Visit to an operator of automated pizza counters. They need a pizza-making robot with three six-axis collaborative arms and grippers. Two arms work the dough press and the oven; the third cuts at the serving counter. They will open 20 counters a year, one robot each.

**Work**
- Reach, shoulder axis to last wrist axis: 1,300 mm for the two loading arms, 850 mm for the third.
- Payload at the tool face, gripper included: 10 kg and 5 kg.
- Tool speed at full reach: 2 m/s. Return to a taught point within ±0.5 mm.
- Pizzas: 280 mm across, up to 0.8 kg, cut in eight.
- The press lifts the dough on 12 rows of 8 mm pins, rows 25.5 mm apart. The dough must be taken off these pins.
- The arms change their own utensils and also pick up jars 75 mm wide.
- Tool faces to ISO 9409-1-50-4-M6, for the operator's other tools.

**Site**
- Concrete floor. The loading arms get one round patch, 650 mm across, and must start at least 350 mm from its centre toward press and oven. The cutting arm gets a 320 mm square.
- Complete robot without cabinets: 240 kg at most.
- The operator's cabinets supply 48 V, 24 V and the stop circuit. Typical draw is 900 W for all three arms.
- Flour, steam and daily wiping: IP54. Utensils are washed.

**People**
- Staff work alongside without a fence; contact limits of ISO/TS 15066 apply.
- If power fails at rest, nothing may be dropped, and a fully loaded arm may sink 60 mm at most at its last wrist axis.

Our side is a robot builder with machining, sheet metal, welding, printing and an assembly hall. Foundries, moulders, gear cutters, grinders, heat treaters, board makers and the usual component catalogues are within reach.

---

**What a stretched arm asks of its joints**

1. *Worst load case: arm level, full payload.* On a long arm, 10 kg × 9.81 × 1.3 m puts 128 N m on the shoulder. The arm's own weight adds about 140 N m (estimate), so about 270 N m in all. The elbow sees 10 × 9.81 × 0.688 = 67 N m plus about 40 N m.

2. *Four joint sizes for eighteen joints.* One size throughout would put a 150 mm housing at every wrist, and its weight would load the shoulder.

| Joint housing | Used at | Rated / peak, N m |
|---|---|---|
| 150 mm | long base, shoulder | 178 / 330 |
| 120 mm | long elbow; short base, shoulder, elbow | 87 / 150 |
| 95 mm | long wrists | 40 / 56 |
| 75 mm | short wrists | 10 / 28 |

   Full payload at full stretch therefore lies between rated and peak torque. Gripper, utensil and pizza weigh only about 2.4 kg, which brings the shoulder down to about its rated 178 N m, but the brief's 10 kg stays open.

3. *Hollow strain wave reducers, 101:1.* Planetary stages would add backlash and length. The crossed roller bearing inside the reducer carries the link, and the wires pass through the middle. The large joints turn at 120°/s, so the motor runs at 20 rpm × 101 = 2,020 rpm. The motors are frameless, bonded into the housing.

4. *Link lengths.* 612 + 572.3 + 115.7 = 1,300 mm; short arm 425 + 392.3 + 94.7 = 912 mm. The long upper arm is a 100 mm aluminium tube with a 2.5 mm wall. Under payload its bending lowers the wrist by about 0.6 mm; an 80 mm tube would double that.

**Seams that open for service**

5. *Screws stay in the port; flanges hang on them by keyholes and twist home.* Through-bolts would need access from inside a full housing. At 6 N m each M5 pulls about 6,000 N, so ten on a 124 mm circle hold 10 × 6,000 × 0.12 × 0.062 = 446 N m by friction, against 330. On the 95 mm joints the same sum gives 63 against 56 N m. That is thin, so a steel key across each of these seams backs up the friction. A brake stop can put 810 N m on the large seam (see 6). The 364 N m beyond friction would press its key with 340 MPa; the same sum gives about 390 MPa on the 120 mm joints and 270 MPa on the 95 mm ones. 304 steel and cast A356 bear less, so all these seams need more keys.

**Sinking less than 60 mm when the power goes**

6. *A sprung pin catches a four-armed star on the motor shaft.* A plain friction brake would need a magnet that overcomes its whole clamping spring, 760 N on the large joint. Here the coil holds down a pin against 2.1 N.
   - With one pin the star waits at most 90°, or 0.89° at the joint. Adding shoulder, elbow, wrist and tilted base would give 20 + 11 + 2 + 14 = 47 mm at most before the stars are caught. Three arms would give 63 mm.
   - The star slips between bronze washers, so that a stop at speed doesn't break the gear. On the large joint it slips at 2 × 0.15 × 760 N × 17.6 mm = 4.0 N m, which is 405 N m at the output.
   - The same slip prolongs a fall. Against 270 N m of load the shoulder slips on by 270 / (405 − 270) = 2 times its free angle; with one pin that would be another 40 mm. A stronger spring would shorten that, but at a friction of 0.30 the brake already puts 810 N m on the gear, whose momentary limit is 840. Base, shoulder and elbow therefore have a second pin and solenoid, half a gap on from the first, which halve the free angle. The shoulder then sinks 10 + 20 = 30 mm, the elbow, with 107 N m against 180, 5 + 8 = 13 mm, and the wrist about 2 + 1 = 3 mm. While the shoulder bears the whole load the tilted base bears none, so the arm sinks about 46 mm. The whole arm has to be tested.

**Carrying two arms out toward the oven**

7. *One leaning, welded column.* An upright column would start the arms over the patch's centre. A long bracket on an upright column would fill the room into which the arms fold. The lean puts both pads 440 mm forward on a 550 mm foot.

8. *Pads tilted 45°.* The shoulders then stand 2 × 127.3 × sin 45° = 180 mm further apart than on level pads.

9. *Strength and tipping.* Both arms stretched forward give about 1,000 N m at the foot; I take 2,000 N m for sudden stops. The column, of 6 mm plate, is about 130 mm deep at its narrowest: 2,000 N m / 170 cm³ = 12 MPa. Unanchored it would tip, so six M12 anchors hold it: the most loaded pulls 2,000 N m × 0.483 m / 0.627 m² = 1.5 kN, for which the operator's concrete has to be checked. The cutting arm stands on a 100 mm square tube with a 280 mm foot.

**Hands and utensils**

10. *A worm drives both fingers.* Compressed air would need another supply and lose its grip with it. One motor-driven worm turns two bronze sectors, 50:1, and parallelogram fingers keep the jaws parallel through 85 mm. At 0.5 N m and 40 % efficiency each jaw presses 88 N on a handle: 400 N of thrust, halved, × 25/57.

11. *Handles locate in the jaws.* Channels in the handle bear on the fingertips' metal, so the utensil cannot twist on its rubber pads.

12. *A slotted peel.* Thirteen tines with 12 mm gaps leave about 2 mm beside each pin. It is 320 × 340 mm, of anodised 2 mm aluminium. Its neck slopes so that the hand stays above the table when the peel lies flat.

13. *A curved blade, 320 mm wide.* It rocks across the pizza; four cuts make eight pieces. A wheel would need a long guided stroke.

**Wires, flour and steam**

14. Power and bus run from board to board through the joints. The gripper's cable runs outside, tied to the tubes, because the short arm's 7 mm wrist bores have no room for it; all three arms are cabled alike. Its loops limit how far the wrists may turn.

15. Each arm cap squeezes a 3 mm foam gasket to 2 mm. A PTFE ring and a rubber band close each turning seam. Flour and steam would reach the gripper's motor through its main bearing and three seams, so that bearing has rubber seals, and liquid gasket lies on both faces of the coupling and under the gear case.

**Making twenty a year**

- Housings and elbow corners: A356 sand castings with milled seats. 60 to 120 a year of each joint size would not repay dies. Walls are 3.2 to 4 mm, with cored rooms.
- Caps: printed PA12, since they come in six shapes.
- Flanges, tubes, bases, shafts: turned, then milled or ground where they need it.
- Stars, washers, cover plates, peels and blade: laser cut.
- Pedestal and post: cut and bent S235, welded. Pads are tapped and reamed after welding.
- Bought: reducers, motors, bearings, seals, springs, solenoids, encoders, worm, glands, screws, and the adjustable stand for service, which the model leaves out.

**Assembly and service**

1. Weld, finish, coat and anchor both mounts.
2. Bond each stator; fit shaft, bearings and bearing plate as one; then reducer, brake and output flange.
3. From the cap side add board, encoder disc, cable tube and cover plate.
4. Bolt down the bases. Hang and lock joints and tubes outward, with sealant on each flange.
5. Plug in the wires, fit caps and grippers, with liquid gasket on both faces of each coupling, tie the outer cables, calibrate.

For service a cap comes off with three to six screws. Thumbs on the solenoids' buttons, one in a wrist and two in the larger joints, then free that brake, and the arm drops, so each robot comes with an adjustable stand, which is set under the arm first.

**Check against the brief**

| Target | Verdict |
|---|---|
| Reach 1,300 / 850 mm | Met: 1,300 / 912 mm |
| Payload 10 / 5 kg | Open: carried at peak torque only; at full stretch the base and shoulder drives and the long elbows exceed their rated torque (estimate), so such a pose can't be held for long. They must grow, or the operator must say how long the load stays there |
| 2 m/s | Met: 2.09 rad/s × 1.3 m = 2.7 m/s; short arm faster |
| ±0.5 mm | To be tested; one encoder step is 0.02 mm at full reach |
| 280 mm pizza, press pins | Met by size: 320 mm peel with 290 mm tines; 12 mm gaps for 8 mm pins |
| Cut in eight | To be tested for cutting force |
| 75 mm jars | Width met: 85 mm; the fingers don't wrap round a jar, so their grip on the heaviest has to be tested |
| Utensil change | To be tested; the model has no utensil rack yet |
| Tool face | Met: four M6 and a 6 mm dowel on a 50 mm circle, 63 mm spigot, 31.5 mm recess |
| Floor patches, 350 mm offset | Met: 550 of 650 mm round, 280 of 320 mm square, 440 mm |
| 240 kg | Met: about 210 kg (estimate) |
| 48 and 24 V, 900 W | Voltages met; draw to be tested |
| IP54 | Arms and grippers to be tested |
| Washed utensils | Open: alkaline detergent attacks the aluminium peel and handle; unless the operator washes without it, both must become stainless steel |
| Oven | Its depth and heat must be asked for, as the hand has to stay outside |
| Contact limits | Missed at 2 m/s: the payload's 10 kg alone against a 40 kg chest act as 8 kg and hit it with 2 × √(8 × 25,000) = 890 N, and the arm's own mass adds to this; 280 N is allowed. Scanners must slow the arms near people, to a speed still to be tested; there are no joint torque sensors, only motor current, and the blade's edge is bare. It must cut and park under a hood whose hatch stops the arm. At peak torque a jaw presses 246 N, against 140 N allowed on a hand, so the gripper's current must be limited; the pressure of the peel's 2 mm tines has to be worked out |
| Sinking 60 mm | Met by calculation at a washer friction of 0.15: 30 + 13 + 3 = 46 mm; friction in the gears will lessen this. At 0.13 it would be 44 + 17 + 3 = 64 mm, so each brake's slip torque is measured on the bench, a weak one gets new washers, and the whole arm has to be tested |
| Nothing dropped | Missed: the worm's 5.1° lead holds only above a friction of about 0.08, and grease may give less. The worm shaft needs a spring-set brake, and the gripper body must grow longer to house it; the brake's torque and the new body have to be worked out |

The joints have no hard stops. Only the controller keeps the links off each other, off the pedestal and within the cable loops. A second channel, on the output encoders, must cut the power early enough to stop the arm short of these limits; how early has to be worked out from each joint's stopping angle. After a restart these encoders can't tell one turn from the next, so every joint must be kept within a single turn. A plain 340° about the working poses would run an elbow into the column and a peel into its own arm, so each joint's limits have to be worked out from arm, utensil, mounts and cable loops. The blade turns only 45° from cut to cut.

To the buyer: the model that follows doesn't have the scanners, the blade's hood, the second channel, the joints' limits within a single turn, the seams' further keys or the worms' brakes yet. All of them hold up its release, because of your staff.

design.py (build123d, millimetres) builds the pieces and their assembly, and ends with product, the parts list, where each made piece names the folder of its shop programs. Part 1 of 4:

FILE: design.py
"""Three-arm pizza robot: two 1,300 mm arms with peels on a leaning pedestal, and an 850 mm arm with a blade."""
from collections import defaultdict
from dataclasses import dataclass
from functools import cache
from math import acos, atan, atan2, cos, degrees, hypot, pi, radians, sin, sqrt, tan

from build123d import *


UP = (Align.CENTER, Align.CENTER, Align.MIN)
DOWN = (Align.CENTER, Align.CENTER, Align.MAX)
PITCH = {2: 0.4, 3: 0.5, 4: 0.7, 5: 0.8, 6: 1.0, 8: 1.25}
CLEARANCE = {3: 3.4, 4: 4.5, 5: 5.5, 6: 6.6, 8: 8.5}
CAP_HEAD = {3: 5.5, 4: 7, 5: 8.5, 6: 10, 8: 13}
HEX_HEAD = {3: (5.5, 2), 4: (7, 2.8), 5: (8, 3.5)}
BUTTON_HEAD = {3: (5.7, 1.65), 4: (7.6, 2.2), 5: (9.5, 2.75)}
SMALL_WASHER = {3: (6, 0.5), 4: (8, 0.8), 5: (9, 1)}  # ISO 10673, small series
FINE_LEAD_IN, LEAD_IN, DEEP_LEAD_IN = 0.3, 0.5, 1
PILOT_PLAY, PORT_PLAY = 0.04, 0.1
GLUE_PLAY = 0.08
PRESS, JOURNAL, SMALL_JOURNAL = 0.03, 0.01, 0.006  # pressed bores lie under their size, ground journals over it


def polar(r, angle):
    return r * cos(radians(angle)), r * sin(radians(angle))


def bolt_circle(d, count, first=None):
    """Evenly spaced places; the first lies half a step off the x axis unless given."""
    return [polar(d / 2, (180 / count if first is None else first) + k * 360 / count) for k in range(count)]


# ---- Faces between modules: hexagon screws stand in the port and pass through keyholes in the flange
PILOT_H, PILOT_DEPTH = 2, 3
KEY_W, KEY_PLAY, KEY_END_PLAY, KEYWAY_R = 6, 0.08, 0.1, 1.5  # a key lies flush across each seam at -x; it clocks the flange and locks its twist
KEY_SCREW_Z, KEY_THREAD = 2.8, 4  # its screw goes through it, with the head standing beside the seam
SLIDE_RING_T, SLIDE_RING_PRESS, BAND_T, BAND_LAP, BAND_STRETCH = 1.5, 0.08, 1.4, 0.9, 0.02


@dataclass(frozen=True)
class Port:
    d: float
    screw: int
    screw_length: int
    count: int
    circle: float
    pilot: float
    flange_t: float
    gap: float
    key: int  # its thickness

    keyhole = property(lambda p: round(HEX_HEAD[p.screw][0] / cos(pi / 6) + 0.5, 1))
    twist = property(lambda p: round(degrees(0.8 * p.keyhole / (p.circle / 2))))
    neck = property(lambda p: int(p.circle - p.keyhole - 0.5))
    seam = property(lambda p: p.flange_t + p.gap)
    thread_depth = property(lambda p: p.screw_length - SMALL_WASHER[p.screw][1] - p.flange_t + 1.5 * PITCH[p.screw])
    key_seat = property(lambda p: Pos(p.key - p.d / 2, 0, -KEY_SCREW_Z) * Rot(0, -90, 0))  # z points outward, x toward the flange
    key_notch = property(lambda p: p.band_start - 0.2)
    band_start = property(lambda p: p.flange_t / 2)
    band_bore = property(lambda p: round(p.d * (1 - BAND_STRETCH), 1))
    holes = property(lambda p: bolt_circle(p.circle, p.count))


PORT_138 = Port(d=138, screw=5, screw_length=16, count=10, circle=124, pilot=112, flange_t=6, gap=6.5, key=6)
PORT_110 = Port(d=110, screw=4, screw_length=14, count=10, circle=98, pilot=88, flange_t=5, gap=5.5, key=4)
PORT_100 = Port(d=100, screw=4, screw_length=14, count=8, circle=88, pilot=78, flange_t=5, gap=5.5, key=4)
PORT_88 = Port(d=88, screw=3, screw_length=10, count=8, circle=79, pilot=71, flange_t=4, gap=4.5, key=2)
PORT_70 = Port(d=70, screw=3, screw_length=10, count=8, circle=61, pilot=53, flange_t=4, gap=4.5, key=2)


# ---- Motor shafts, with what sits on them
@dataclass(frozen=True)
class Solenoid:
    """Open frame. It pulls in on 48 V for 0.1 s (cold 2.6 N, the small one 1.9 N, against 0.6 N of spring),
    and holds on a chopped voltage, with 1 W (10 or 4 N with the gap shut, against 2.1 N)."""
    depth: int
    width: int
    height: int
    core: int
    ohms: int


@dataclass(frozen=True)
class Shaft:
    d: int
    bore: float
    tube: int
    bearing: int
    bearing_d: int
    bearing_w: int
    flange_seal: tuple  # track, outside, width
    plate_seal: tuple
    disc_d: int
    washer_d: int
    catch_r: int
    solenoid: Solenoid
    clip_groove: float  # DIN 471
    clip_lug: float
    bore_groove: float  # DIN 472, for a spiral ring
    spiral_wall: float
    clip_t: float
    wave_strip: float  # of the rear bearing's wave spring

    seat = property(lambda a: a.d + 4)
    rotor_seat = property(lambda a: a.plate_seal[0])
    race = property(lambda a: (a.d, a.bearing_d, a.bearing_w))
    magnet_d = property(lambda a: a.tube + 7)  # encoder disc and board lift off over it
    lines = property(lambda a: 20 * (a.disc_d - 4))  # one pitch on all discs, for one read head


SOLENOID_20, SOLENOID_15 = Solenoid(depth=13, width=16, height=20, core=6, ohms=96), Solenoid(depth=11, width=12, height=15, core=5, ohms=56)
SHAFT_25 = Shaft(d=25, bore=21, tube=19, bearing=6805, bearing_d=37, bearing_w=7, flange_seal=(24, 32, 4), plate_seal=(28, 35, 4),
                 disc_d=54, washer_d=41, catch_r=35, solenoid=SOLENOID_20, clip_groove=27.6, clip_lug=4.8, bore_groove=39, spiral_wall=3.2, clip_t=1.5, wave_strip=0.3)
SHAFT_20 = Shaft(d=20, bore=15, tube=12, bearing=6804, bearing_d=32, bearing_w=7, flange_seal=(18, 24, 3), plate_seal=(22, 28, 4),
                 disc_d=42, washer_d=32, catch_r=28, solenoid=SOLENOID_15, clip_groove=22.9, clip_lug=4.4, bore_groove=33.7, spiral_wall=2.4, clip_t=1.2, wave_strip=0.3)
SHAFT_15 = Shaft(d=15, bore=11, tube=9, bearing=6802, bearing_d=24, bearing_w=5, flange_seal=(14, 20, 3), plate_seal=(17, 23, 3),
                 disc_d=36, washer_d=27, catch_r=24, solenoid=SOLENOID_15, clip_groove=18, clip_lug=3.9, bore_groove=25.2, spiral_wall=2.2, clip_t=1.2, wave_strip=0.2)
CAP_WALL, CAP_BEAD, CAP_LIP = 2.5, 1, 1.7
GASKET_T, GASKET_GAP = 3, 2  # the cap seats on its posts with the closed-cell foam squeezed by a third
CAP_RISE, NOTCH_W = 7.5, 8
BOARD_T, BOARD_LIFT, COVER_T = 1.6, 8, 1.5
SOCKET_PEG, SOCKET_PEGS = 3, [(3.2, -10.9), (3.2, 10.9)]  # of the largest joint's Mega-Fit motor socket
POST_AF, POST_STUD, BOSS_D, RIB_T = 5.5, 6, 8, 3.5
CORNER_THREAD = POST_STUD + 1  # in the elbow corners no board lies under the posts
PRELOAD_GAP = 1.5  # fitted height of the wave springs
STAR_T, STAR_ARMS, STAR_ARM_W, STAR_ROOT_R = 1.5, 4, 5, 2
WASHER_T, HUB_FLAT, CLIP_PLAY = 1, 0.8, 0.1
CATCH_D, CATCH_DEPTH, CATCH_STEM, CATCH_TOP, CATCH_STROKE = 8, 8, 2.5, 4.5, 2.5
CATCH_PLAY, CATCH_BORE = 0.08, 5
CATCH_WIRE, CATCH_SPRING_D, CATCH_COILS, CATCH_FREE = 0.4, 4.6, 6, 10.5  # 0.59 N/mm
DISC_T, DISC_HUB_H, DISC_SCREW_Z, MAGNET_H, MAGNET_DROP = 0.6, 4, 2, 2.5, 3.5
GUIDE_WALL, GUIDE_RIM = 0.8, 0.5  # clip bearing at the cable tube's free end
WEB_T, CAST_R = 4, 2
PLATE_SPIGOT, SPIGOT_PLAY, PLATE_PLAY, PLATE_SHOULDER = 1.2, 0.02, 0.2, 1.2
CABLE_TUBE_STEP, CABLE_TUBE_PRESS = 0.5, 0.04
SENSOR_GAP, SENSOR_PEG, PEG_PLAY, SENSOR_PEGS = 0.4, 2, 0.15, [(3, -2.5), (3, 2.5)]  # read head of the output encoder


@dataclass(frozen=True)
class Tee:
    """The outside of a housing: a barrel along z from the output face, a port along x, a slanted rim for the cap."""
    name: str
    d: float
    port: Port
    port_z: float
    port_x: float
    blend: float
    slant: float
    wall: float
    post_r: float
    post_angles: tuple
    cap_post: int

    r = property(lambda s: s.d / 2)
    inner_r = property(lambda s: s.r - s.wall)
    rim_top = property(lambda s: s.port_z + s.port.d / 2 + s.blend)
    rim_z = property(lambda s: s.rim_top + 0.5 - s.r * tan(radians(s.slant)))
    rim = property(lambda s: Plane(Pos(0, 0, s.rim_z) * Rot(0, -s.slant, 0)))
    port_place = property(lambda s: Pos(s.port_x, 0, s.port_z) * Rot(0, 90, 0))
    posts = property(lambda s: [polar(s.post_r, a) for a in s.post_angles])
    draw_in = property(lambda s: round(s.d / 32, 1))
    height = property(lambda s: s.cap_seat + CAP_RISE)


@dataclass(frozen=True)
class Corner(Tee):
    """The passive half of the elbow."""
    boss_z: float

    nose, draw_in = 0, 9
    face, face_t = PORT_110, 12
    cap_seat = property(lambda s: s.boss_z + s.cap_post)


@dataclass(frozen=True)
class Module(Tee):
    """A joint. Reducer sizes are those of hollow hat-type strain wave units."""
    shaft: Shaft
    gear_z: float
    gear_d: int
    gear_length: float
    ring_h: float
    ring_circle: int
    spline_d: int
    spline_circle: int
    hat_d: int
    gear_screw: int
    ring_screws: int
    spline_screws: int
    ring_screw_length: int
    flange_screw_length: int
    plate_t: float
    seat_t: float
    stator_d: int
    rotor_d: int
    stack: int
    winding: int
    board_post: int
    head_angle: int
    catch_angles: tuple
    brake_spring: tuple  # strip, washers nested; each one's free height, and newtons as fitted
    wire_d: float
    motor_plug: tuple  # pitch, height of the contacts, height mated
    rated: int
    peak: int
    speed: int
    gear_grams: int
    motor_grams: int

    nose = property(lambda s: s.port.seam)
    plate_z = property(lambda s: s.gear_z + s.gear_length)
    seat_z = property(lambda s: s.plate_z + s.plate_t)
    stack_z = property(lambda s: s.seat_z + 1 + (s.winding - s.stack) / 2)
    ceiling = property(lambda s: s.seat_z + s.winding + 2)
    deck_z = property(lambda s: s.ceiling + s.shaft.bearing_w + PRELOAD_GAP + 1.5)
    catch_z = property(lambda s: s.deck_z + 2.5)
    boss_z = property(lambda s: s.catch_z + BOARD_LIFT)
    board_top = property(lambda s: s.boss_z + BOARD_T)
    disc_z = property(lambda s: s.board_top + 4)
    cover_z = property(lambda s: s.board_top + s.board_post)
    cap_seat = property(lambda s: s.cover_z + COVER_T + s.cap_post)
    sleeve_r = property(lambda s: s.stator_d / 2 + 3.5)
    board_r = property(lambda s: s.inner_r - 1)
    seal_z = property(lambda s: s.gear_z + 1 - s.shaft.flange_seal[2])
    clip_z = property(lambda s: s.seat_z - s.shaft.bearing_w - s.shaft.clip_t)
    wave_height = property(lambda s: round(PRELOAD_GAP - (s.brake_spring[1] - 1) * s.brake_spring[0], 2))
    lead_hole = property(lambda s: 8 if s.wire_d > 2 else 6)
    lead_r = property(lambda s: s.stator_d / 2 - 2 - s.lead_hole / 2)
    sensor = property(lambda s: Rot(0, 0, 90) * Pos(s.shaft.magnet_d / 2 + SENSOR_GAP, 0))
    catches = property(lambda s: [polar(s.shaft.catch_r, a) for a in s.catch_angles])  # two in the larger joints, half a gap of the star apart
    ring_holes = property(lambda s: bolt_circle(s.ring_circle, s.ring_screws, 22.5))  # between the ribs
    spline_holes = property(lambda s: bolt_circle(s.spline_circle, s.spline_screws))


SIX, FOUR, THREE = (30, 90, 150, 210, 270, 330), (45, 135, 225, 315), (60, 180, 300)
SIZE_32 = Module("32", d=150, port=PORT_138, port_z=89.3, port_x=86.7, blend=7, slant=10, wall=4, post_r=62, post_angles=SIX, cap_post=25,
                 shaft=SHAFT_25, gear_z=9, gear_d=142, gear_length=42, ring_h=25, ring_circle=132, spline_d=110, spline_circle=100, hat_d=80,
                 gear_screw=5, ring_screws=12, spline_screws=16, ring_screw_length=40, flange_screw_length=14, plate_t=5, seat_t=10,
                 stator_d=115, rotor_d=74, stack=25, winding=43, board_post=18, head_angle=180, catch_angles=(247.5, 292.5),
                 brake_spring=(0.55, 2, 1.9, 380), wire_d=2.4, motor_plug=(5.7, 10, 27), rated=178, peak=330, speed=120, gear_grams=3100, motor_grams=1200)
SIZE_25 = Module("25", d=120, port=PORT_110, port_z=70, port_x=66, blend=4, slant=12, wall=3.5, post_r=48, post_angles=FOUR, cap_post=6,
                 shaft=SHAFT_25, gear_z=8, gear_d=110, gear_length=34, ring_h=23, ring_circle=102, spline_d=85, spline_circle=77, hat_d=62,
                 gear_screw=4, ring_screws=12, spline_screws=16, ring_screw_length=35, flange_screw_length=12, plate_t=4, seat_t=8,
                 stator_d=85, rotor_d=52, stack=23, winding=37, board_post=18, head_angle=180, catch_angles=(247.5, 292.5),
                 brake_spring=(0.55, 1, 2.3, 340), wire_d=2.4, motor_plug=(5, 10, 22), rated=87, peak=150, speed=180, gear_grams=1440, motor_grams=550)
SIZE_20 = Module("20", d=95, port=PORT_88, port_z=61.7, port_x=54, blend=4, slant=14, wall=3.5, post_r=37, post_angles=THREE, cap_post=6,
                 shaft=SHAFT_20, gear_z=5, gear_d=90, gear_length=29, ring_h=17, ring_circle=84, spline_d=70, spline_circle=62, hat_d=50,
                 gear_screw=3, ring_screws=12, spline_screws=16, ring_screw_length=25, flange_screw_length=10, plate_t=3, seat_t=5.5,
                 stator_d=69, rotor_d=42, stack=18, winding=32, board_post=12, head_angle=135, catch_angles=(225,),
                 brake_spring=(0.4, 1, 2.1, 120), wire_d=1.5, motor_plug=(3.96, 1, 16.5), rated=40, peak=56, speed=180, gear_grams=890, motor_grams=340)
SIZE_14 = Module("14", d=75, port=PORT_70, port_z=49.7, port_x=45, blend=5, slant=14, wall=3.2, post_r=28, post_angles=THREE, cap_post=6,
                 shaft=SHAFT_15, gear_z=6, gear_d=70, gear_length=23.5, ring_h=16, ring_circle=64, spline_d=50, spline_circle=44, hat_d=36,
                 gear_screw=3, ring_screws=8, spline_screws=8, ring_screw_length=25, flange_screw_length=10, plate_t=3, seat_t=6,
                 stator_d=50, rotor_d=30, stack=14, winding=23, board_post=12, head_angle=135, catch_angles=(225,),
                 brake_spring=(0.25, 1, 2.3, 70), wire_d=1.5, motor_plug=(3.96, 1, 16.5), rated=10, peak=28, speed=180, gear_grams=450, motor_grams=135)
SIZES = (SIZE_32, SIZE_25, SIZE_20, SIZE_14)
CORNER_LONG = Corner("long", d=110, port=PORT_100, port_z=57.8, port_x=62, blend=5, slant=12, wall=3.5, post_r=33, post_angles=THREE, cap_post=25, boss_z=88)
CORNER_SHORT = Corner("short", d=110, port=PORT_88, port_z=51.5, port_x=62, blend=5, slant=12, wall=3.5, post_r=33, post_angles=THREE, cap_post=25, boss_z=76)

# ---- Arms
TUBE_WALL, FLARE, SPIGOT = 2.5, 16, 30
SOCKET_WALL, BOND_LINE, TUBE_PIN, TUBE_PIN_LENGTH, TUBE_PIN_Z = 2, 0.1, 5, 10, 12  # bored ends; two flush pins clock each tube end
BASE_DOWEL = 8
TOOL_CIRCLE, TOOL_SPIGOT, TOOL_RECESS, TOOL_DOWEL, TOOL_STEP = 50, 63, 31.5, 6, 6.5  # ISO 9409-1-50-4-M6
TOOL_ROOM, TOOL_BOARD_D, TOOL_BOARD_HOLES, TOOL_SPACER = 16, 46, [(0, 18.5), (0, -18.5)], 2
TOOL_PLUGS = {"arm": (0, 0), "socket": (18, 0)}
SOCKET_Z, SOCKET_SPOT, TOOL_THREAD, TOOL_BOARD_THREAD = 7, 11, 9.5, 7.2


@dataclass(frozen=True)
class Arm:
    name: str
    modules: tuple
    corner: Corner
    upper_arm: float
    forearm: float
    upper_d: int
    fore_d: int
    base_d: int
    base_h: float
    base_rim: float
    base_circle: int
    gland: int
    gland_x: int
    tool_d: int
    tool_length: float
    payload: int

    upper_span = property(lambda a: a.upper_arm - a.modules[1].port_x - a.modules[2].port_x)
    fore_span = property(lambda a: a.forearm - a.corner.port_x - a.modules[3].port_x)
    bolts = property(lambda a: bolt_circle(a.base_circle, 4))
    dowels = property(lambda a: bolt_circle(a.base_circle, 2, 90))
    gland_z = property(lambda a: a.gland - 2)


LONG = Arm("long", (SIZE_32, SIZE_32, SIZE_25, SIZE_20, SIZE_20, SIZE_20), CORNER_LONG, upper_arm=612, forearm=572.3, upper_d=100, fore_d=76,
           base_d=190, base_h=38, base_rim=12, base_circle=170, gland=16, gland_x=75, tool_d=88, tool_length=30.5, payload=10)
SHORT = Arm("short", (SIZE_25, SIZE_25, SIZE_25, SIZE_14, SIZE_14, SIZE_14), CORNER_SHORT, upper_arm=425, forearm=392.3, upper_d=76, fore_d=62,
            base_d=149, base_h=19.2, base_rim=10, base_circle=132, gland=12, gland_x=54, tool_d=75, tool_length=32.6, payload=5)

# ---- Gripper: z from the tool face, the jaws open along x
GRIPPER_D, COUPLING_T, BODY_TOP, HAND_TURN = 75, 11, 44, 45
GRIPPER_MOTOR, MOTOR_Z, BODY_ROOF = SIZE_14, 21.5, 3  # the smallest joint's frameless motor, wound for 24 V
COUPLING_BORE, COUPLING_RIM, COUPLING_RIM_H, COUPLING_WELL = 26, 2.5, 1.5, 1
BODY_SCREWS, BODY_DOWEL = [*bolt_circle(64, 2, 65), *bolt_circle(64, 2, 115)], polar(31, 45)
GRIPPER_BOARD_D, BOARD_Z, BOARD_TURN = 48, 13, 60  # the board hangs under the motor by two ears
EAR_W, EAR_PLAY, EAR_CIRCLE, EAR_THREAD = 8, 1, 59, 7.2
EAR_HOLES = bolt_circle(EAR_CIRCLE, 2, 90)
GRIPPER_PLUGS = {"motor": (19, 0), "cable": (-19, 0)}  # both on the underside, with their mouths toward the middle
LEAD_NOTCH_R, LEAD_NOTCH_W, LEAD_NOTCH_ANGLE = 18.5, 6, 250  # the motor's leads come down past the board here
GLAND_ANGLE, GLAND_FLAT, LAMP_ANGLE, LAMP_Z, LAMP_D = 180, 0.5, 270, 16, 3
MAIN_BEARING, END_BEARING = (10, 19, 5), (4, 9, 4)  # 6800 and 684, one on each side of the worm
WORM_SPRING_STRIP, WORM_SPRING_GAP, WORM_SPRING_FREE = 0.2, 0.7, 1.2  # a wave spring under the 6800 holds the shaft on its thrust bearing
WORM_BORE, WORM_COLLAR, WORM_ROTOR_SEAT, SENSE_MAGNET, SENSE_MAGNET_Z = 5, 12, 8, (6, 3), 17
SENSE_MAGNET_SINK = 0.8  # the pocket only centres the magnet, so that the steel shaft doesn't short its field
OUTER_PIVOT, INNER_PIVOT, LINK, STROKE = (30.6, 66), (12.7, 72.5), 57, 85
KNUCKLE, KNUCKLE_TURN, LINK_R, LINK_T, PIN_D = 32, -56, 5, 4, 4
SECTOR_T, SECTOR_TEETH, SECTOR_PIN_R, SECTOR_PIN_TURN = 14, 50, 17, 15  # module 1
WORM_D, WORM_LENGTH, WORM_HUB, SHAFT_FLAT = 2 * OUTER_PIVOT[0] - SECTOR_TEETH, 18, 10, 2
SET_SCREW_Z = -(WORM_LENGTH + WORM_HUB) / 2
CASE_WALL, CASE_FOOT, CASE_TOP, CASE_CROWN, SIDE_PLAY = 8, 34, 90, 19, 0.2
CASE_SCREWS, CASE_DOWELS, LOCATING_PIN = [(-30, 0), (30, 0)], [(-26, -11), (26, -11)], 3
LID_SCREWS = [(k * x, z) for k in (-1, 1) for x, z in ((8, 85.5), (24.5, 48))]
SECTOR_HUB, HUB_GAP, MILL_R = 9, 0.25, 2.5  # the sectors' hubs shut the case's two windows
THRUST_D, THRUST_H, THRUST_WASHER = 11, 4.5, 1.4
THRUST_TOP = OUTER_PIVOT[1] + WORM_LENGTH / 2 + THRUST_H
END_BEARING_Z = THRUST_TOP + 0.5
WEB_LENGTH = 28
JAW_W, JAW_LENGTH, JAW_FACE, PAD_T, PAD_START = 22, 45, 5.6, 2, 9
CASE_Y = SECTOR_T / 2 + SIDE_PLAY
LINK_Y = CASE_Y + CASE_WALL + SIDE_PLAY

# ---- Utensils
HANDLE_T, HANDLE_W, HANDLE_GRIP, HANDLE_TONGUE, HANDLE_HOLES = 30, 28, 40, 26, (47, 59)
HANDLE_POCKET, HANDLE_HEEL, PAD_SQUEEZE = 1.5, 3, 0.2  # the jaw pads seat in pockets
HANDLE_CHANNEL, CHANNEL_PLAY = 3.5, 0.1  # its walls bear on the fingertips' metal, so that the utensil can't twist
PEEL_W, PEEL_LENGTH, PEEL_T, TINES, TINE_GAP, TINE_R = 320, 340, 2, 13, 12, 5
NECK_T, NECK_RADIUS, NECK_RUNS, NECK_DROP, PEEL_PITCH = 4, 5, (42, 85, 36), 24, 16
FORK_Y, FORK_HOLES, UTENSIL_SCREW = 85, (16, 28), 4
BLADE_W, BLADE_R, BLADE_H, BLADE_T, BLADE_REACH, BLADE_BEVEL = 320, 340, 40, 2, 150, 15

# ---- Pedestal: the column's faces as (x, z) corners
FOOT_D, FOOT_T, FOOT_EDGE, ANCHOR_CIRCLE, ANCHORS = 550, 25, 10, 480, 6
PLATE_T, KINK_R, COLUMN_W = 6, 12, 200  # plate thickness
PAD_AT, PAD_TILT, PAD_RIM, PAD_PLATE = (-440, 245, 900), 45, 4, 20
PAD_THREAD = 17  # tapped after welding, short of the seams behind the pad
HEAD_ROOM, HEAD_FLOOR, HEAD_TOP = 124, 838, 934
HEAD_BACK = PAD_AT[0] + HEAD_ROOM / 2 + PLATE_T
COLUMN_BACK = [(170, FOOT_T), (-125, 590), (-280, 795), (-322, HEAD_TOP), (HEAD_BACK, HEAD_TOP)]
COLUMN_FRONT = [(-113, FOOT_T), (-200, 390), (-275, 570), (-494, HEAD_FLOOR)]
GUSSET_T, STIFFENER_Z = 12, (300, 500)
CUTTER_AT = (500, 1190, 700)  # the third arm's mounting face
POST_W, POST_WALL, POST_FOOT = 100, 4, 280  # third mount

# ---- Pose: J1 to J6; the elbow is folded at 0
NEAR_POSE = (37, 153, -62, 80, 68, -5)
FAR_POSE = (57, 174, 52, -105, -144, 69)
CUTTER_POSE = (-85, 212, -50, -130, -70, -140)

# ---- Outer cables
OUTER_CABLE, TIE_W, TIE_T, TIE_PLAY, TIE_FROM_PORT = 5, 4.8, 1.2, 0.3, 60
TIE_HEAD, TIE_HEAD_ANGLE = (5.5, 8, 8), -120
ELBOW_D, ELBOW_BORE, ELBOW_R, ELBOW_RISE, ELBOW_REACH, ELBOW_NUT = 20, 11, 12, 31, 48, 18  # the long arms' cable entry


@dataclass(frozen=True)
class Dress:
    """Where the gripper's cable lies round the tubes at its four ties, from the wrist inward, and the points through which the slack hangs."""
    ties: tuple
    wrist_loop: tuple
    elbow_loop: tuple
    drop: tuple
    base_drop: tuple


NEAR_DRESS = Dress((75, 30, 115, 100), ((-545, -885, 975), (-455, -925, 1020), (-470, -930, 1140), (-545, -895, 1255)), ((-215, -725, 1460), (-150, -745, 1475), (-150, -765, 1400)),
                   ((-365, -560, 900), (-360, -480, 740), (-350, -400, 500), (-300, -290, 330), (-275, -190, 120), (-245, -190, 5), (-150, -270, 3), (-25, -305, 3), (250, -305, 3)),
                   ((-345, -325, 790), (-335, -315, 510), (-305, -275, 330), (-270, -175, 120), (-235, -180, 7), (-145, -258, 5), (-25, -292, 5), (250, -292, 5)))
FAR_DRESS = Dress((300, 270, 90, 90), ((-870, 270, 1120), (-790, 350, 1200), (-805, 340, 1330), (-790, 310, 1440)), ((-550, 750, 1525), (-510, 850, 1450), (-570, 830, 1350)),
                  ((-560, 520, 900), (-600, 470, 700), (-600, 450, 200), (-560, 390, 8), (-440, 270, 3), (-220, 235, 3), (-25, 305, 3), (250, 305, 3)),
                  ((-535, 325, 790), (-525, 340, 450), (-490, 340, 150), (-446, 255, 9), (-220, 220, 5), (-25, 292, 5), (250, 292, 5)))
CUTTER_DRESS = Dress((120, 150, 300, 290), ((520, 1280, 950), (485, 1190, 920), (420, 1155, 1020)), ((80, 1145, 935), (10, 1165, 850), (50, 1280, 825)),
                     ((315, 1310, 655), (400, 1310, 480), (430, 1310, 150), (470, 1380, 8), (600, 1420, 3), (800, 1420, 3)),
                     ((485, 1200, 450), (440, 1270, 150), (470, 1365, 9), (600, 1405, 4), (800, 1405, 4)))


# ======== Features
def spun(profile):
    """A closed (radius, z) outline, turned about z."""
    with BuildPart() as part:
        revolve(Plane.XZ * outline(profile), axis=Axis.Z)
    return part.part


def ring(outside, bore, z0, z1):
    return spun([(bore / 2, z0), (outside / 2, z0), (outside / 2, z1), (bore / 2, z1)])


def broken(profile, size=LEAD_IN):
    """Chamfers the corners of an outline that are marked with a third entry."""
    out = []
    for k, corner in enumerate(profile):
        if len(corner) == 2:
            out.append(corner)
            continue
        for other in (profile[k - 1], profile[(k + 1) % len(profile)]):
            run = hypot(other[0] - corner[0], other[1] - corner[1])
            out.append(tuple(round(c + (o - c) * size / run, 3) for c, o in zip(corner[:2], other[:2])))
    return out


def drill(face, places, d, depth):
    """Holes into the part being built, from a face whose z points out of the metal."""
    with Locations(*[face * Pos(*p) for p in places]):
        Cylinder(d / 2, depth, align=DOWN, mode=Mode.SUBTRACT)


def tap(face, places, d, depth):
    """Blind threads, with the tap drill's run-out under them."""
    drill(face, places, d, depth)
    drill(face, places, d - PITCH[d], depth + 1.5 * PITCH[d])


def lead_in(face, places, d, size=LEAD_IN):
    """Chamfers the mouths of holes."""
    with Locations(*[face * Pos(*p) for p in places]):
        Cone(d / 2 - size, d / 2 + size, 2 * size, align=DOWN, mode=Mode.SUBTRACT)


def above(z):
    return Pos(0, 0, z)


def below(z):
    return Pos(0, 0, z) * Rot(180, 0, 0)


def outline(corners, holes=()):
    """A sketch through (x, y) or (x, y, radius) corners, less (x, y, diameter) holes."""
    with BuildSketch() as sketch:
        points = [c[:2] for c in corners]
        turn = sum(a[0] * b[1] - a[1] * b[0] for a, b in zip(points, points[1:] + points[:1]))
        Polygon(*(points if turn > 0 else points[::-1]), align=None)
        for x, y, radius in (c for c in corners if len(c) == 3):
            fillet(sketch.vertices().sort_by_distance((x, y, 0))[0], radius)
        for x, y, d in holes:
            with Locations((x, y)):
                Circle(d / 2, mode=Mode.SUBTRACT)
    return sketch.sketch


def both_sides(half):
    """Corners of one half, completed across the x axis."""
    return [*half, *[(c[0], -c[1], *c[2:]) for c in half[::-1] if c[1]]]


def disc(d):
    with BuildSketch() as sketch:
        Circle(d / 2)
    return sketch.sketch


def plate(sketch, thickness):
    with BuildPart() as part:
        extrude(sketch, thickness, dir=(0, 0, 1))
    return part.part


def keyholes(p):
    """The screws seat at the narrow ends; their heads pass the wide ends."""
    with BuildSketch() as sketch:
        for x, y in p.holes:
            angle = degrees(atan2(y, x))
            wide = polar(p.circle / 2, angle - p.twist)
            with Locations(((x + wide[0]) / 2, (y + wide[1]) / 2)):
                SlotCenterToCenter(hypot(x - wide[0], y - wide[1]), CLEARANCE[p.screw], rotation=angle - p.twist / 2 + 90)
            with Locations(wide):
                Circle(p.keyhole / 2)
    return sketch.sketch


def key_notch(p):
    """In the flange's rim. It stops 5 mm or more short of the pilot, so that the face closes all round."""
    return outline(both_sides([(-p.d / 2 - KEY_W, KEY_W / 2), (p.key + KEYWAY_R - p.d / 2, KEY_W / 2, KEYWAY_R)]))


def key_outline(width, reach):
    """Round about the key's screw, and square where it reaches past the seam."""
    with BuildSketch() as sketch:
        Circle(width / 2)
        Rectangle(KEY_SCREW_Z + reach, width, align=(Align.MIN, Align.CENTER))
    return sketch.sketch


def cut_flange(p):
    extrude(keyholes(p), p.flange_t, mode=Mode.SUBTRACT)
    extrude(key_notch(p), p.key_notch, mode=Mode.SUBTRACT)


def cut_fastenings(face, p):
    """A port's threads, and the key's pocket and thread. All are blind, and the pocket ends short of the cap's rim."""
    tap(face, p.holes, p.screw, p.thread_depth)
    extrude(face * p.key_seat * key_outline(KEY_W, 1), p.d / 2, mode=Mode.SUBTRACT)
    tap(face * p.key_seat, [(0, 0)], 3, KEY_THREAD + 1.5 * PITCH[3])


def port_key_sketch(p):
    return key_outline(KEY_W - KEY_PLAY, p.key_notch - KEY_END_PLAY)


def make_port_key(p):
    """The port's screws carry the peak torque by friction; should they slacken, the key bears it with 400 MPa at most. Its chamfered side goes in first."""
    with BuildPart() as part:
        extrude(port_key_sketch(p), p.key)
        chamfer(part.faces().sort_by(Axis.Z)[-1].edges(), FINE_LEAD_IN)
        drill(above(p.key), [(0, 0)], CLEARANCE[3], p.key)
    return part.part


# ======== Housings and caps
@cache
def skin(s, stock=0):
    """Barrel and port, blended; stock stands on the nose, the port face and the rim."""
    with BuildPart() as part:
        with Locations(above(-10)):
            Cylinder(s.r, s.rim_top + 30, align=UP, rotation=(0, 0, 180))
        with Locations(s.port_place * Pos(0, 0, stock)):
            Cylinder(s.port.d / 2, s.port_x + stock, align=DOWN)
        fillet([e for e in part.edges() if e.geom_type not in (GeomType.LINE, GeomType.CIRCLE)], s.blend)
        split(bisect_by=Plane.XY.offset(s.nose - stock), keep=Keep.TOP)
        split(bisect_by=s.rim.offset(stock), keep=Keep.BOTTOM)
    return part.part


@cache
def cap_room(s, stock=0, beyond=10):
    """The cored room under the cap, round the motor sleeve, its ribs and its bosses."""
    driven = isinstance(s, Module)
    floor = s.seat_z + s.seat_t if driven else s.face_t
    with BuildPart() as room:
        middle = [(0, floor)]
        if driven:
            boss, web = s.shaft.bearing_d / 2 + 3.5, s.ceiling + WEB_T
            middle = [(0, s.deck_z), (boss, s.deck_z), (boss, web, CAST_R), (s.sleeve_r, web), (s.sleeve_r, floor, CAST_R)]
        add(spun([*middle, (s.inner_r, floor, CAST_R), (s.inner_r, s.rim_top + beyond), (0, s.rim_top + beyond)]), rotation=(0, 0, 180))
        if driven:
            drill(above(s.boss_z + stock), s.posts, BOSS_D, s.boss_z)
            drill(above(s.catch_z + stock), s.catches, CATCH_D + 5, s.catch_z)
            ribs = [(a, s.sleeve_r - 1, floor, s.ceiling + 1) for a in sorted({90, 180, 270, *s.post_angles})]
        else:
            drill(above(s.boss_z + stock), s.posts, BOSS_D, 12 + stock)
            ribs = [(a, s.post_r, s.boss_z - 12, s.boss_z - 3) for a in s.post_angles]
        for angle, start, z0, z1 in ribs:
            with Locations(Rot(0, 0, angle) * Pos(start, 0, z0)):
                Box(s.r, RIB_T if driven else BOSS_D - 1, z1 - z0, align=(Align.MIN, Align.CENTER, Align.MIN), mode=Mode.SUBTRACT)
    return room.part


@cache
def port_room(s, beyond=1):
    """The cored way from the port into the room under the cap; the barrel's wall stays round the reducer."""
    driven = isinstance(s, Module)
    with BuildPart() as room:
        with Locations(s.port_place * Pos(0, 0, beyond)):
            Cylinder(s.port.pilot / 2 - 1.5, s.port_x + beyond, align=DOWN)
        if not driven:
            with Locations(s.port_place * Pos(0, 0, -s.face_t)):
                r, depth = s.port.d / 2 - s.wall - 1.5, s.port_x - s.face_t
                add(spun([(0, -depth), (r, -depth), (r, 0, CAST_R + 1), (0, 0)]))
        Cylinder(s.inner_r - CAST_R - 0.5, s.rim_top, align=UP, rotation=(0, 0, 180), mode=Mode.SUBTRACT)
        Cylinder(s.r, s.seat_z + s.seat_t if driven else s.face_t, align=UP, rotation=(0, 0, 180), mode=Mode.SUBTRACT)
    return room.part


def cut_port(face, p):
    drill(face, [(0, 0)], p.pilot, PILOT_DEPTH)
    lead_in(face, [(0, 0)], p.pilot)
    cut_fastenings(face, p)


def housing_bores(s):
    """(diameter, z of the floor) from the nose inward: reducer, stator, end winding, rear bearing, shaft."""
    a = s.shaft
    return [(s.gear_d, s.seat_z), (s.stator_d, s.stack_z + s.stack), (s.stator_d - 2, s.ceiling),
            (a.bearing_d, s.ceiling + a.bearing_w + PRELOAD_GAP), (a.bearing_d - 4, s.deck_z)]


def housing_mouths(s):
    """(diameter, z, chamfer) where reducer, stator and rear bearing go in."""
    return [(s.gear_d, s.nose, LEAD_IN), (s.stator_d, s.seat_z, DEEP_LEAD_IN), (s.shaft.bearing_d, s.ceiling, DEEP_LEAD_IN)]


def make_housing(s):
    with BuildPart() as part:
        add(skin(s))
        add(cap_room(s), mode=Mode.SUBTRACT)
        add(port_room(s), mode=Mode.SUBTRACT)
        with Locations(*[(*p, s.boss_z) for p in s.posts]):
            Cylinder(BOSS_D / 2, BOARD_LIFT, align=DOWN)
        for d, z in housing_bores(s):
            drill(below(0), [(0, 0)], d, z)
        for d, z, size in housing_mouths(s):
            lead_in(below(z), [(0, 0)], d, size)
        drill(above(s.seat_z + s.seat_t + 1), s.ring_holes, s.gear_screw, s.seat_t + 1)
        cut_port(s.port_place, s.port)
        tap(above(s.boss_z), s.posts, 3, POST_STUD)
        drill(above(s.catch_z), s.catches, CATCH_D, CATCH_DEPTH)
        lead_in(above(s.catch_z), s.catches, CATCH_D)
        drill(above(s.deck_z), [(s.lead_r, 0)], s.lead_hole, s.deck_z - s.ceiling)
    return part.part


def make_corner(s):
    with BuildPart() as part:
        add(skin(s))
        add(cap_room(s), mode=Mode.SUBTRACT)
        add(port_room(s), mode=Mode.SUBTRACT)
        drill(below(0), [(0, 0)], s.face.pilot - 3, s.face_t)
        cut_port(below(0), s.face)
        cut_port(s.port_place, s.port)
        tap(above(s.boss_z), s.posts, 3, CORNER_THREAD)
    return part.part


def rim_oval(s, r):
    """Where a barrel of radius r meets the slanted rim."""
    with BuildSketch() as sketch:
        Ellipse(r / cos(radians(s.slant)), r)
    return sketch.sketch


def over_rim(s, height):
    return Pos(0, 0, height / cos(radians(s.slant))) * s.rim.location


def cap_dome(s, wall):
    """The cap's outside, or with a wall the room in it: it draws in from the rim to a flat top with a round edge."""
    draw_in = s.draw_in
    with BuildPart() as part:
        with BuildSketch(Plane.XY.offset(s.height - wall), mode=Mode.PRIVATE) as top:
            with Locations((draw_in - 0.5, 0)):
                Circle(s.r - draw_in - wall)
        loft([(over_rim(s, GASKET_GAP + 0.5 - bool(wall)) * rim_oval(s, s.r - wall)).face(), top.sketch.face()], ruled=True)
        fillet(part.faces().sort_by(Axis.Z)[-1].edges(), round(s.d / 15) - wall)
    return part.part


def notches(s, width):
    with BuildSketch() as sketch:
        for angle in s.post_angles:
            with Locations(polar(s.post_r + 10, angle)):
                SlotCenterToCenter(20, width, rotation=angle)
    return sketch.sketch


def make_cap(s):
    """The bead's lip reaches down round the gasket, which is stuck to a face as wide as the housing's rim."""
    with BuildPart() as room:
        add(cap_dome(s, CAP_WALL))
        extrude(above(s.cap_seat) * notches(s, NOTCH_W + 4), CAP_RISE, mode=Mode.SUBTRACT)
    with BuildPart() as bead:
        extrude(over_rim(s, GASKET_GAP) * (rim_oval(s, s.r + CAP_BEAD) - rim_oval(s, s.inner_r)), CAP_LIP, both=True)
        extrude(over_rim(s, GASKET_GAP) * rim_oval(s, s.r), -CAP_LIP, mode=Mode.SUBTRACT)
    with BuildPart() as part:
        add(cap_dome(s, 0))
        add(room.part, mode=Mode.SUBTRACT)
        add(bead.part)
        extrude(above(s.cap_seat + CAP_WALL) * notches(s, NOTCH_W), CAP_RISE, mode=Mode.SUBTRACT)
        drill(above(s.cap_seat + CAP_WALL), s.posts, CLEARANCE[3] + 0.2, CAP_WALL)
    return part.part


def gasket_sketch(s):
    return rim_oval(s, s.r) - rim_oval(s, s.inner_r)


def make_gasket(s):
    """Cut from self-adhesive sheet."""
    return plate(gasket_sketch(s), GASKET_T)


# ======== Inside a joint, in the module's own frame
FLANGE_SINK = 0.4  # screw heads under the pilot's face


def flange_profile(s):
    p, a = s.port, s.shaft
    pilot, tube, seal = (p.pilot - PORT_PLAY) / 2, (a.tube - CABLE_TUBE_PRESS) / 2, a.flange_seal[1] / 2
    return broken([(tube, -PILOT_H), (pilot, -PILOT_H, "c"), (pilot, 0), (p.d / 2, 0), (p.d / 2, p.flange_t), (s.spline_d / 2, p.flange_t),
                   (s.spline_d / 2, s.gear_z), (s.hat_d / 2 + 1 - PILOT_PLAY / 2, s.gear_z), (s.hat_d / 2 + 1 - PILOT_PLAY / 2, s.gear_z + 1.5, "c"),
                   (seal, s.gear_z + 1.5, "c"), (seal, s.seal_z), (tube, s.seal_z)])


def make_output_flange(s):
    with BuildPart() as part:
        add(spun(flange_profile(s)))
        cut_flange(s.port)
        drill(below(-PILOT_H), s.spline_holes, CLEARANCE[s.gear_screw], s.gear_z + PILOT_H)
        drill(below(-PILOT_H), s.spline_holes, CAP_HEAD[s.gear_screw] + 0.5, s.gear_screw + FLANGE_SINK)
    return part.part


def bearing_plate_profile(s):
    """Its spigot centres it in the reducer. The fixed bearing lies between its shoulder and a circlip, and the seal behind that shoulder."""
    a, rim, spigot = s.shaft, (s.gear_d - PLATE_PLAY) / 2, s.spline_d / 2 + 1 - SPIGOT_PLAY / 2
    seat, seal, boss = a.bearing_d / 2, a.plate_seal[1] / 2, a.bearing_d / 2 + 3
    front, step, floor = s.clip_z - 1.5 * (a.bore_groove - a.bearing_d), s.plate_z - PLATE_SPIGOT, s.seat_z + PLATE_SHOULDER
    back = floor + a.plate_seal[2] + LEAD_IN
    return broken([(seat, front, "c"), (boss, front, "c"), (boss, step), (spigot, step, "c"), (spigot, s.plate_z), (rim, s.plate_z), (rim, s.seat_z, "c"), (boss, s.seat_z),
                   (boss, back, "c"), (seal, back, "c"), (seal, floor), (seal - 1, floor), (seal - 1, s.seat_z), (seat, s.seat_z)], 0.4)


def make_bearing_plate(s):
    with BuildPart() as part:
        add(spun(bearing_plate_profile(s)))
        drill(below(s.clip_z), [(0, 0)], s.shaft.bore_groove, s.shaft.clip_t + CLIP_PLAY)
        drill(above(s.seat_z), s.ring_holes, CLEARANCE[s.gear_screw], s.plate_t)
    return part.part


def shaft_profile(s, stock=0):
    """Stock stands on journals and seal tracks until they are ground. The front track is the smaller, so that nothing is pressed over it."""
    a = s.shaft
    front, back, collar = s.seal_z + 0.5, s.disc_z - 1, s.stack_z + s.stack
    track, journal, seat, shoulder = a.flange_seal[0] / 2 + stock, (a.d + JOURNAL) / 2 + stock, a.rotor_seat / 2 + stock, a.rotor_seat / 2
    return broken([(a.bore / 2, front), (track, front, "c"), (track, s.gear_z + 1.5), (journal, s.gear_z + 2.5), (journal, s.seat_z), (seat, s.seat_z, "c"), (seat, collar),
                   (shoulder + 1.5, collar), (shoulder + 1.5, collar + 2), (shoulder, collar + 2), (shoulder, s.ceiling), (journal, s.ceiling), (journal, back, "c"),
                   (a.bore / 2, back)], 0.4)


def make_motor_shaft(s):
    return spun(shaft_profile(s))


def cable_tube_profile(s):
    r, top, magnet = s.shaft.tube / 2, s.cover_z + COVER_T + 1, s.cover_z - MAGNET_DROP
    return broken([(r - 1, -PILOT_H, "c"), (r, -PILOT_H, "c"), (r, s.seal_z), (r + CABLE_TUBE_STEP, s.seal_z), (r + CABLE_TUBE_STEP, magnet), (r, magnet),
                   (r, top, "c"), (r - 1, top, "c")], FINE_LEAD_IN)


def make_cable_tube(s):
    """Turns with the output and keeps the wires off the motor shaft. One shoulder stops on the flange and the other carries the encoder ring;
    with that ring it is pressed out toward the cap when the joint is opened."""
    return spun(cable_tube_profile(s))


# The brake's pieces are drawn from the top of the catch's boss
STAR_Z = 1
HUB_FLANGE_Z = STAR_Z + STAR_T + WASHER_T + PRELOAD_GAP
HUB_FOOT_Z, HUB_STEP_Z = -5.5, BOARD_LIFT + BOARD_T + 4


def hub_profile(a, stock=0):
    """Pressed on until its foot meets the rear bearing's inner ring. The spring holds the circlip on its groove's far flank. Stock stands in the bore until it is ground."""
    bore, foot, seat, groove = (a.d - PRESS) / 2 - stock, a.d / 2 + 1.25, a.seat / 2, a.clip_groove / 2
    far, near = STAR_Z - WASHER_T - a.clip_t, STAR_Z - WASHER_T + CLIP_PLAY
    return broken([(bore, HUB_FOOT_Z, "c"), (foot, HUB_FOOT_Z), (foot, HUB_FOOT_Z + 0.5), (seat, HUB_FOOT_Z + 1.5),
                   (seat, far), (groove, far), (groove, near), (seat, near),
                   (seat, HUB_FLANGE_Z), (a.washer_d / 2, HUB_FLANGE_Z), (a.washer_d / 2, HUB_FLANGE_Z + 1.5), (seat, HUB_FLANGE_Z + 1.5),
                   (seat, HUB_STEP_Z), (seat - 1, HUB_STEP_Z), (seat - 1, HUB_STEP_Z + DISC_HUB_H), (bore, HUB_STEP_Z + DISC_HUB_H)])


def make_brake_hub(a):
    """Two flats drive the friction washers."""
    with BuildPart() as part:
        add(spun(hub_profile(a)))
        with Locations(above(HUB_FLANGE_Z - 0.5)), PolarLocations(a.seat / 2 - HUB_FLAT, 2):
            Box(2, a.seat, HUB_FLANGE_Z - HUB_FOOT_Z, align=(Align.MIN, Align.CENTER, Align.MAX), mode=Mode.SUBTRACT)
    return part.part


def friction_washer_sketch(a):
    with BuildSketch() as bore:
        Circle(a.seat / 2 + 0.15)
        Rectangle(a.seat - 2 * HUB_FLAT + 0.3, a.washer_d, mode=Mode.INTERSECT)
    return disc(a.washer_d) - bore.sketch


def make_friction_washer(a):
    return plate(friction_washer_sketch(a), WASHER_T)


def star_sketch(a):
    """Dry between its washers, at a friction of 0.15, it holds 405, 180, 51 and 24 N m at the joint, largest first: 1.4 times or more what arm and payload put on it.
    At 0.30 it slips at twice that, still under the reducer's momentary limit (840, 370, 147 and 70 N m)."""
    root = a.washer_d / 2 + 1
    with BuildSketch() as sketch:
        Circle(root)
        with PolarLocations(0, STAR_ARMS // 2, angular_range=180):
            RectangleRounded(2 * a.catch_r - CATCH_STEM - 1.2, STAR_ARM_W, 1)
        fillet([v for v in sketch.vertices() if abs(hypot(v.X, v.Y) - root) < 0.01], STAR_ROOT_R)
        Circle(a.seat / 2 + 0.15, mode=Mode.SUBTRACT)
    return sketch.sketch


def make_brake_star(a):
    return plate(star_sketch(a), STAR_T)


def catch_profile(stock=0):
    """Drawn held down by the solenoid. At full speed a gap of the star is open for 3.4 ms or more, in which the spring lifts the wide part through the star's whole thickness.
    Stock stands on that part until it is hardened and ground."""
    r, bore, foot = (CATCH_D - CATCH_PLAY) / 2 + stock, CATCH_BORE / 2, -CATCH_DEPTH
    return broken([(0, -1), (bore, -1), (bore, foot), (r, foot, "c"), (r, 0.5), (CATCH_STEM / 2, 0.5), (CATCH_STEM / 2, CATCH_TOP, "c"), (0, CATCH_TOP)], FINE_LEAD_IN)


def make_catch_pin():
    return spun(catch_profile())


def board_notch(s):
    """Where the wires come up past the board: the notch's floor in x, and its width."""
    return s.sleeve_r + (0 if s.wire_d < 2 else 2), max(9 * s.wire_d, 16)


def board_plugs(s):
    """Centres of the board's sockets."""
    x = board_notch(s)[0]
    if s.wire_d < 2:
        return {"motor": (x - 4.5, 0), "power in": (x - 5.5, 13), "power out": (x - 5.5, -13), "bus in": (3, s.post_r - 2), "bus out": (3, 2 - s.post_r),
                "encoder": polar(s.post_r + 1, 129)}
    inset, y = (10, 20) if s is SIZE_32 else (6, 18.5)
    return {"motor": (x - inset, 0), "power in": (x - 5, y), "power out": (x - 5, -y), "bus in": (x - 14, 19), "bus out": (x - 14, -19), "encoder": polar(42, 158)}


def board_sketch(s):
    x, width = board_notch(s)
    with BuildSketch() as sketch:
        Circle(s.board_r)
        Circle(s.shaft.seat / 2 + 1, mode=Mode.SUBTRACT)
        with Locations((x + 15, 0)):
            RectangleRounded(30, width, 1.5, mode=Mode.SUBTRACT)
        with Locations(*s.posts, *s.catches):
            Circle(1.6, mode=Mode.SUBTRACT)
    return sketch.sketch


def make_drive_board(s):
    with BuildPart() as part:
        extrude(board_sketch(s), BOARD_T)
        if s is SIZE_32:
            drill(Pos(*board_plugs(s)["motor"], BOARD_T), SOCKET_PEGS, SOCKET_PEG, BOARD_T)
    return part.part


def cover_sketch(s):
    """Guides the cable tube's free end, shields the encoder disc from the wires, and leaves the sockets open; the brake's solenoids stand through it."""
    with BuildSketch() as sketch:
        if len(s.posts) == 6:
            Polygon(*s.posts, align=None)
            offset(amount=BOSS_D / 2)
            with Locations((s.post_r, 0)):
                RectangleRounded(40, 50, 4, mode=Mode.SUBTRACT)
        elif len(s.posts) == 4:
            side = 2 * s.posts[0][0] + BOSS_D
            RectangleRounded(side, side, BOSS_D / 2)
            with Locations((side * 0.75, 0)):
                Circle(side * 0.46, mode=Mode.SUBTRACT)
            with Locations((-side / 2, 0)):
                RectangleRounded(18, 24, 3, mode=Mode.SUBTRACT)
        else:
            Circle(s.shaft.disc_d / 2 - 3)
            for angle in s.post_angles:
                with Locations(polar(s.post_r / 2, angle)):
                    SlotCenterToCenter(s.post_r, BOSS_D - 0.5, rotation=angle)
        Circle(s.shaft.tube / 2 + GUIDE_WALL, mode=Mode.SUBTRACT)
        with Locations(*s.posts):
            Circle(CLEARANCE[3] / 2, mode=Mode.SUBTRACT)
        with Locations(*[s.sensor * Pos(*p) for p in SENSOR_PEGS]):
            Circle((SENSOR_PEG + PEG_PLAY) / 2, mode=Mode.SUBTRACT)
        for angle in s.catch_angles:
            with Locations(polar(s.shaft.catch_r + 2, angle)):
                RectangleRounded(s.shaft.solenoid.depth + 6, s.shaft.solenoid.width + 2, 1, rotation=angle, mode=Mode.SUBTRACT)
    return sketch.sketch


def make_cover_plate(s):
    return plate(cover_sketch(s), COVER_T)


def slide_ring_profile(s):
    """Shut in between the housing's nose and the band, which runs on its step."""
    seat, step, z = (s.gear_d + SLIDE_RING_PRESS) / 2, s.port.d / 2, s.nose
    inside, face = min(s.gear_d / 2 - 2, step - 1.5), z - SLIDE_RING_T
    return [(inside, face), (step, face), (step, face + BAND_LAP), (s.r - 0.8, face + BAND_LAP), (s.r - 0.8, z), (seat, z), (seat, z + 1.5), (inside, z + 1.5)]


def make_slide_ring(s):
    return spun(slide_ring_profile(s))


def make_band(p):
    """Stretched over the flange's rim and over the slide ring's step, or a tube end's collar: its own tension presses it on both."""
    return ring(p.d + 2 * BAND_T, p.band_bore, p.band_start, p.seam - SLIDE_RING_T + BAND_LAP)  # drawn as moulded, not stretched

# ======== Tubes, bases and tool flanges
def tube_end_profile(p, d):
    collar, pilot = p.seam - SLIDE_RING_T, (p.pilot - PORT_PLAY) / 2
    spigot, top = d / 2 - SOCKET_WALL - BOND_LINE, collar + FLARE
    bore, mouth = min(spigot - 3, pilot - 3), pilot - 3
    flare = [(p.d / 2, collar), (p.d / 2, collar + 2.5), (d / 2 + (p.d - d) / 8, collar + 8), (d / 2, top - 1), (d / 2, top)]
    return broken([(mouth, -PILOT_H), (pilot, -PILOT_H, "c"), (pilot, 0), (p.d / 2, 0), (p.d / 2, p.flange_t), (p.neck / 2, p.flange_t), (p.neck / 2, collar),
                   *flare, (spigot, top), (spigot, top + SPIGOT, "c"), (bore, top + SPIGOT), (bore, collar + 4), (mouth, 2)])


def tube_start(p):
    return p.seam - SLIDE_RING_T + FLARE


def tube_pins(p, d):
    """Where the two pins go into a tube, from the face of its end."""
    return [Rot(0, 0, angle) * Pos(d / 2, 0, tube_start(p) + TUBE_PIN_Z) * Rot(0, 90, 0) for angle in (0, 180)]


def make_tube_end(p, d):
    with BuildPart() as part:
        add(spun(tube_end_profile(p, d)), rotation=(0, 0, 90))
        cut_flange(p)
        for pin in tube_pins(p, d):
            drill(pin, [(0, 0)], TUBE_PIN - 0.02, TUBE_PIN_LENGTH)
    return part.part


def links(arm):
    """Diameter, span from port to port, and the two ports of each tube."""
    m = arm.modules
    return {"Upper arm": (arm.upper_d, arm.upper_span, m[1].port, m[2].port), "Forearm": (arm.fore_d, arm.fore_span, arm.corner.port, m[3].port)}


def link_tube_profile(arm, link):
    d, span, first, last = links(arm)[link]
    z0, z1, socket, bore, depth = tube_start(first), span - tube_start(last), d / 2 - SOCKET_WALL, d / 2 - TUBE_WALL, SPIGOT + 1
    return broken([(socket, z0, "c"), (d / 2, z0), (d / 2, z1), (socket, z1, "c"), (socket, z1 - depth), (bore, z1 - depth), (bore, z0 + depth), (socket, z0 + depth)])


def link_pins(arm, link):
    d, span, first, last = links(arm)[link]
    return [*tube_pins(first, d), *[below(span) * pin for pin in tube_pins(last, d)]]


def make_link_tube(arm, link):
    with BuildPart() as part:
        add(spun(link_tube_profile(arm, link)), rotation=(0, 0, 90))
        for pin in link_pins(arm, link):
            drill(pin, [(0, 0)], TUBE_PIN - 0.02, TUBE_PIN_LENGTH)
    return part.part


BASE_POCKET, GLAND_SPOT = 17, 10


def base_profile(arm):
    p, r = arm.modules[0].port, arm.base_d / 2
    return broken([(p.pilot / 2, 0), (r, 0, "c"), (r, arm.base_rim), (p.d / 2, arm.base_h - 3), (p.d / 2, arm.base_h), (p.pilot / 2, arm.base_h, "c")])


def make_base(arm):
    p = arm.modules[0].port
    with BuildPart() as part:
        add(spun(base_profile(arm)))
        with BuildSketch(Plane.XY.offset(arm.base_rim)):
            with PolarLocations(arm.base_circle / 2 + 10, 4, 45):
                SlotCenterToCenter(20, BASE_POCKET)
        extrude(amount=arm.base_h, mode=Mode.SUBTRACT)
        drill(above(arm.base_rim), arm.bolts, CLEARANCE[8], arm.base_rim)
        drill(below(0), arm.dowels, BASE_DOWEL + 0.1, arm.base_h)
        cut_fastenings(above(arm.base_h), p)
        side = Pos(arm.gland_x, 0, arm.gland_z) * Rot(0, 90, 0)
        drill(side * Pos(0, 0, 30), [(0, 0)], arm.gland + GLAND_SPOT, 30)
        drill(side, [(0, 0)], arm.gland, 25)
    return part.part


def tool_flange_profile(arm):
    p, r, top = arm.modules[5].port, arm.tool_d / 2, arm.tool_length
    return broken([(0, TOOL_ROOM), (p.pilot / 2, TOOL_ROOM), (p.pilot / 2, 0, "c"), (r, 0, "c"), (r, top - TOOL_STEP, "c"), (TOOL_SPIGOT / 2, top - TOOL_STEP),
                   (TOOL_SPIGOT / 2, top, "c"), (TOOL_RECESS / 2, top, "c"), (TOOL_RECESS / 2, top - 6), (0, top - 6)])


def make_tool_flange(arm):
    p = arm.modules[5].port
    with BuildPart() as part:
        add(spun(tool_flange_profile(arm)))
        cut_fastenings(below(0), p)
        tap(below(TOOL_ROOM), TOOL_BOARD_HOLES, 3, TOOL_BOARD_THREAD)
        tap(above(arm.tool_length), bolt_circle(TOOL_CIRCLE, 4), 6, TOOL_THREAD)
        drill(above(arm.tool_length), [(TOOL_CIRCLE / 2, 0)], TOOL_DOWEL, TOOL_DOWEL)
        side = Pos(arm.tool_d / 2 - 1, 0, SOCKET_Z) * Rot(0, 90, 0)
        drill(side * Pos(0, 0, 2), [(0, 0)], SOCKET_SPOT, 2)
        drill(side, [(0, 0)], 8, 12)
    return part.part


def tool_board_sketch():
    with BuildSketch() as sketch:
        Circle(TOOL_BOARD_D / 2)
        with Locations(*TOOL_BOARD_HOLES):
            Circle(1.6, mode=Mode.SUBTRACT)
    return sketch.sketch


def make_tool_board():
    return plate(tool_board_sketch(), BOARD_T)


def link_angle(opening):
    return degrees(acos((opening / 2 + PAD_T + JAW_FACE - INNER_PIVOT[0]) / LINK))


SHUT, OPEN = link_angle(HANDLE_T - 2 * (HANDLE_CHANNEL + HANDLE_POCKET + PAD_SQUEEZE)), link_angle(STROKE)
RUNNING = PIN_D + 0.05
TIGHT = PIN_D - 0.02
SECTOR_PINS = [polar(SECTOR_PIN_R, KNUCKLE_TURN + k * SECTOR_PIN_TURN) for k in (-1, 1)]
TIP_PIN = (OUTER_PIVOT[0] - INNER_PIVOT[0], OUTER_PIVOT[1] - INNER_PIVOT[1])
KNEE = polar(KNUCKLE, KNUCKLE_TURN)
WEB_PINS = [KNEE, tuple(Vector(KNEE) + WEB_LENGTH * (Vector(LINK, 0) - Vector(KNEE)).normalized())[:2]]
COUPLING_SINK, BODY_SINK, LID_SINK, CASE_THREAD, LID_THREAD, DOWEL_DEPTH = 6.5, 11, 3.5, 9.1, 6.3, 5
BODY_BORE, STATOR_STOP, SPRING_FLOOR = GRIPPER_MOTOR.stator_d, MOTOR_Z + GRIPPER_MOTOR.stack, BODY_TOP - MAIN_BEARING[2] - WORM_SPRING_GAP
BOSS_FOOT, WORM_FOOT = SPRING_FLOOR - 1.5, OUTER_PIVOT[1] - WORM_LENGTH / 2 - WORM_HUB
BOARD_PLACE = Rot(0, 0, BOARD_TURN) * Pos(0, 0, BOARD_Z)
GLAND_SEAT = Rot(0, 0, GLAND_ANGLE) * Pos(GRIPPER_D / 2 - GLAND_FLAT, 0, COUPLING_T / 2) * Rot(0, 90, 0)
LAMP_SEAT = Rot(0, 0, LAMP_ANGLE) * Pos(GRIPPER_D / 2, 0, LAMP_Z) * Rot(0, 90, 0)
CASE_PLACE = Rot(0, 0, 180) * Rot(90, 0, 0)  # case and lid are drawn flat, with y along the worm
CASE_SOLE = CASE_PLACE.inverse() * above(BODY_TOP) * Rot(0, 180, 0)


def coupling_profile():
    r, spigot, rim, top = GRIPPER_D / 2, (TOOL_RECESS - PILOT_PLAY) / 2, (BODY_BORE - PORT_PLAY) / 2, COUPLING_T + COUPLING_RIM_H
    return broken([(COUPLING_BORE / 2, -4), (spigot, -4, "c"), (spigot, 0), (r, 0, "c"), (r, COUPLING_T, "c"), (rim, COUPLING_T), (rim, top, "c"),
                   (rim - COUPLING_RIM, top), (rim - COUPLING_RIM, COUPLING_T - COUPLING_WELL), (COUPLING_BORE / 2, COUPLING_T - COUPLING_WELL, "c")])
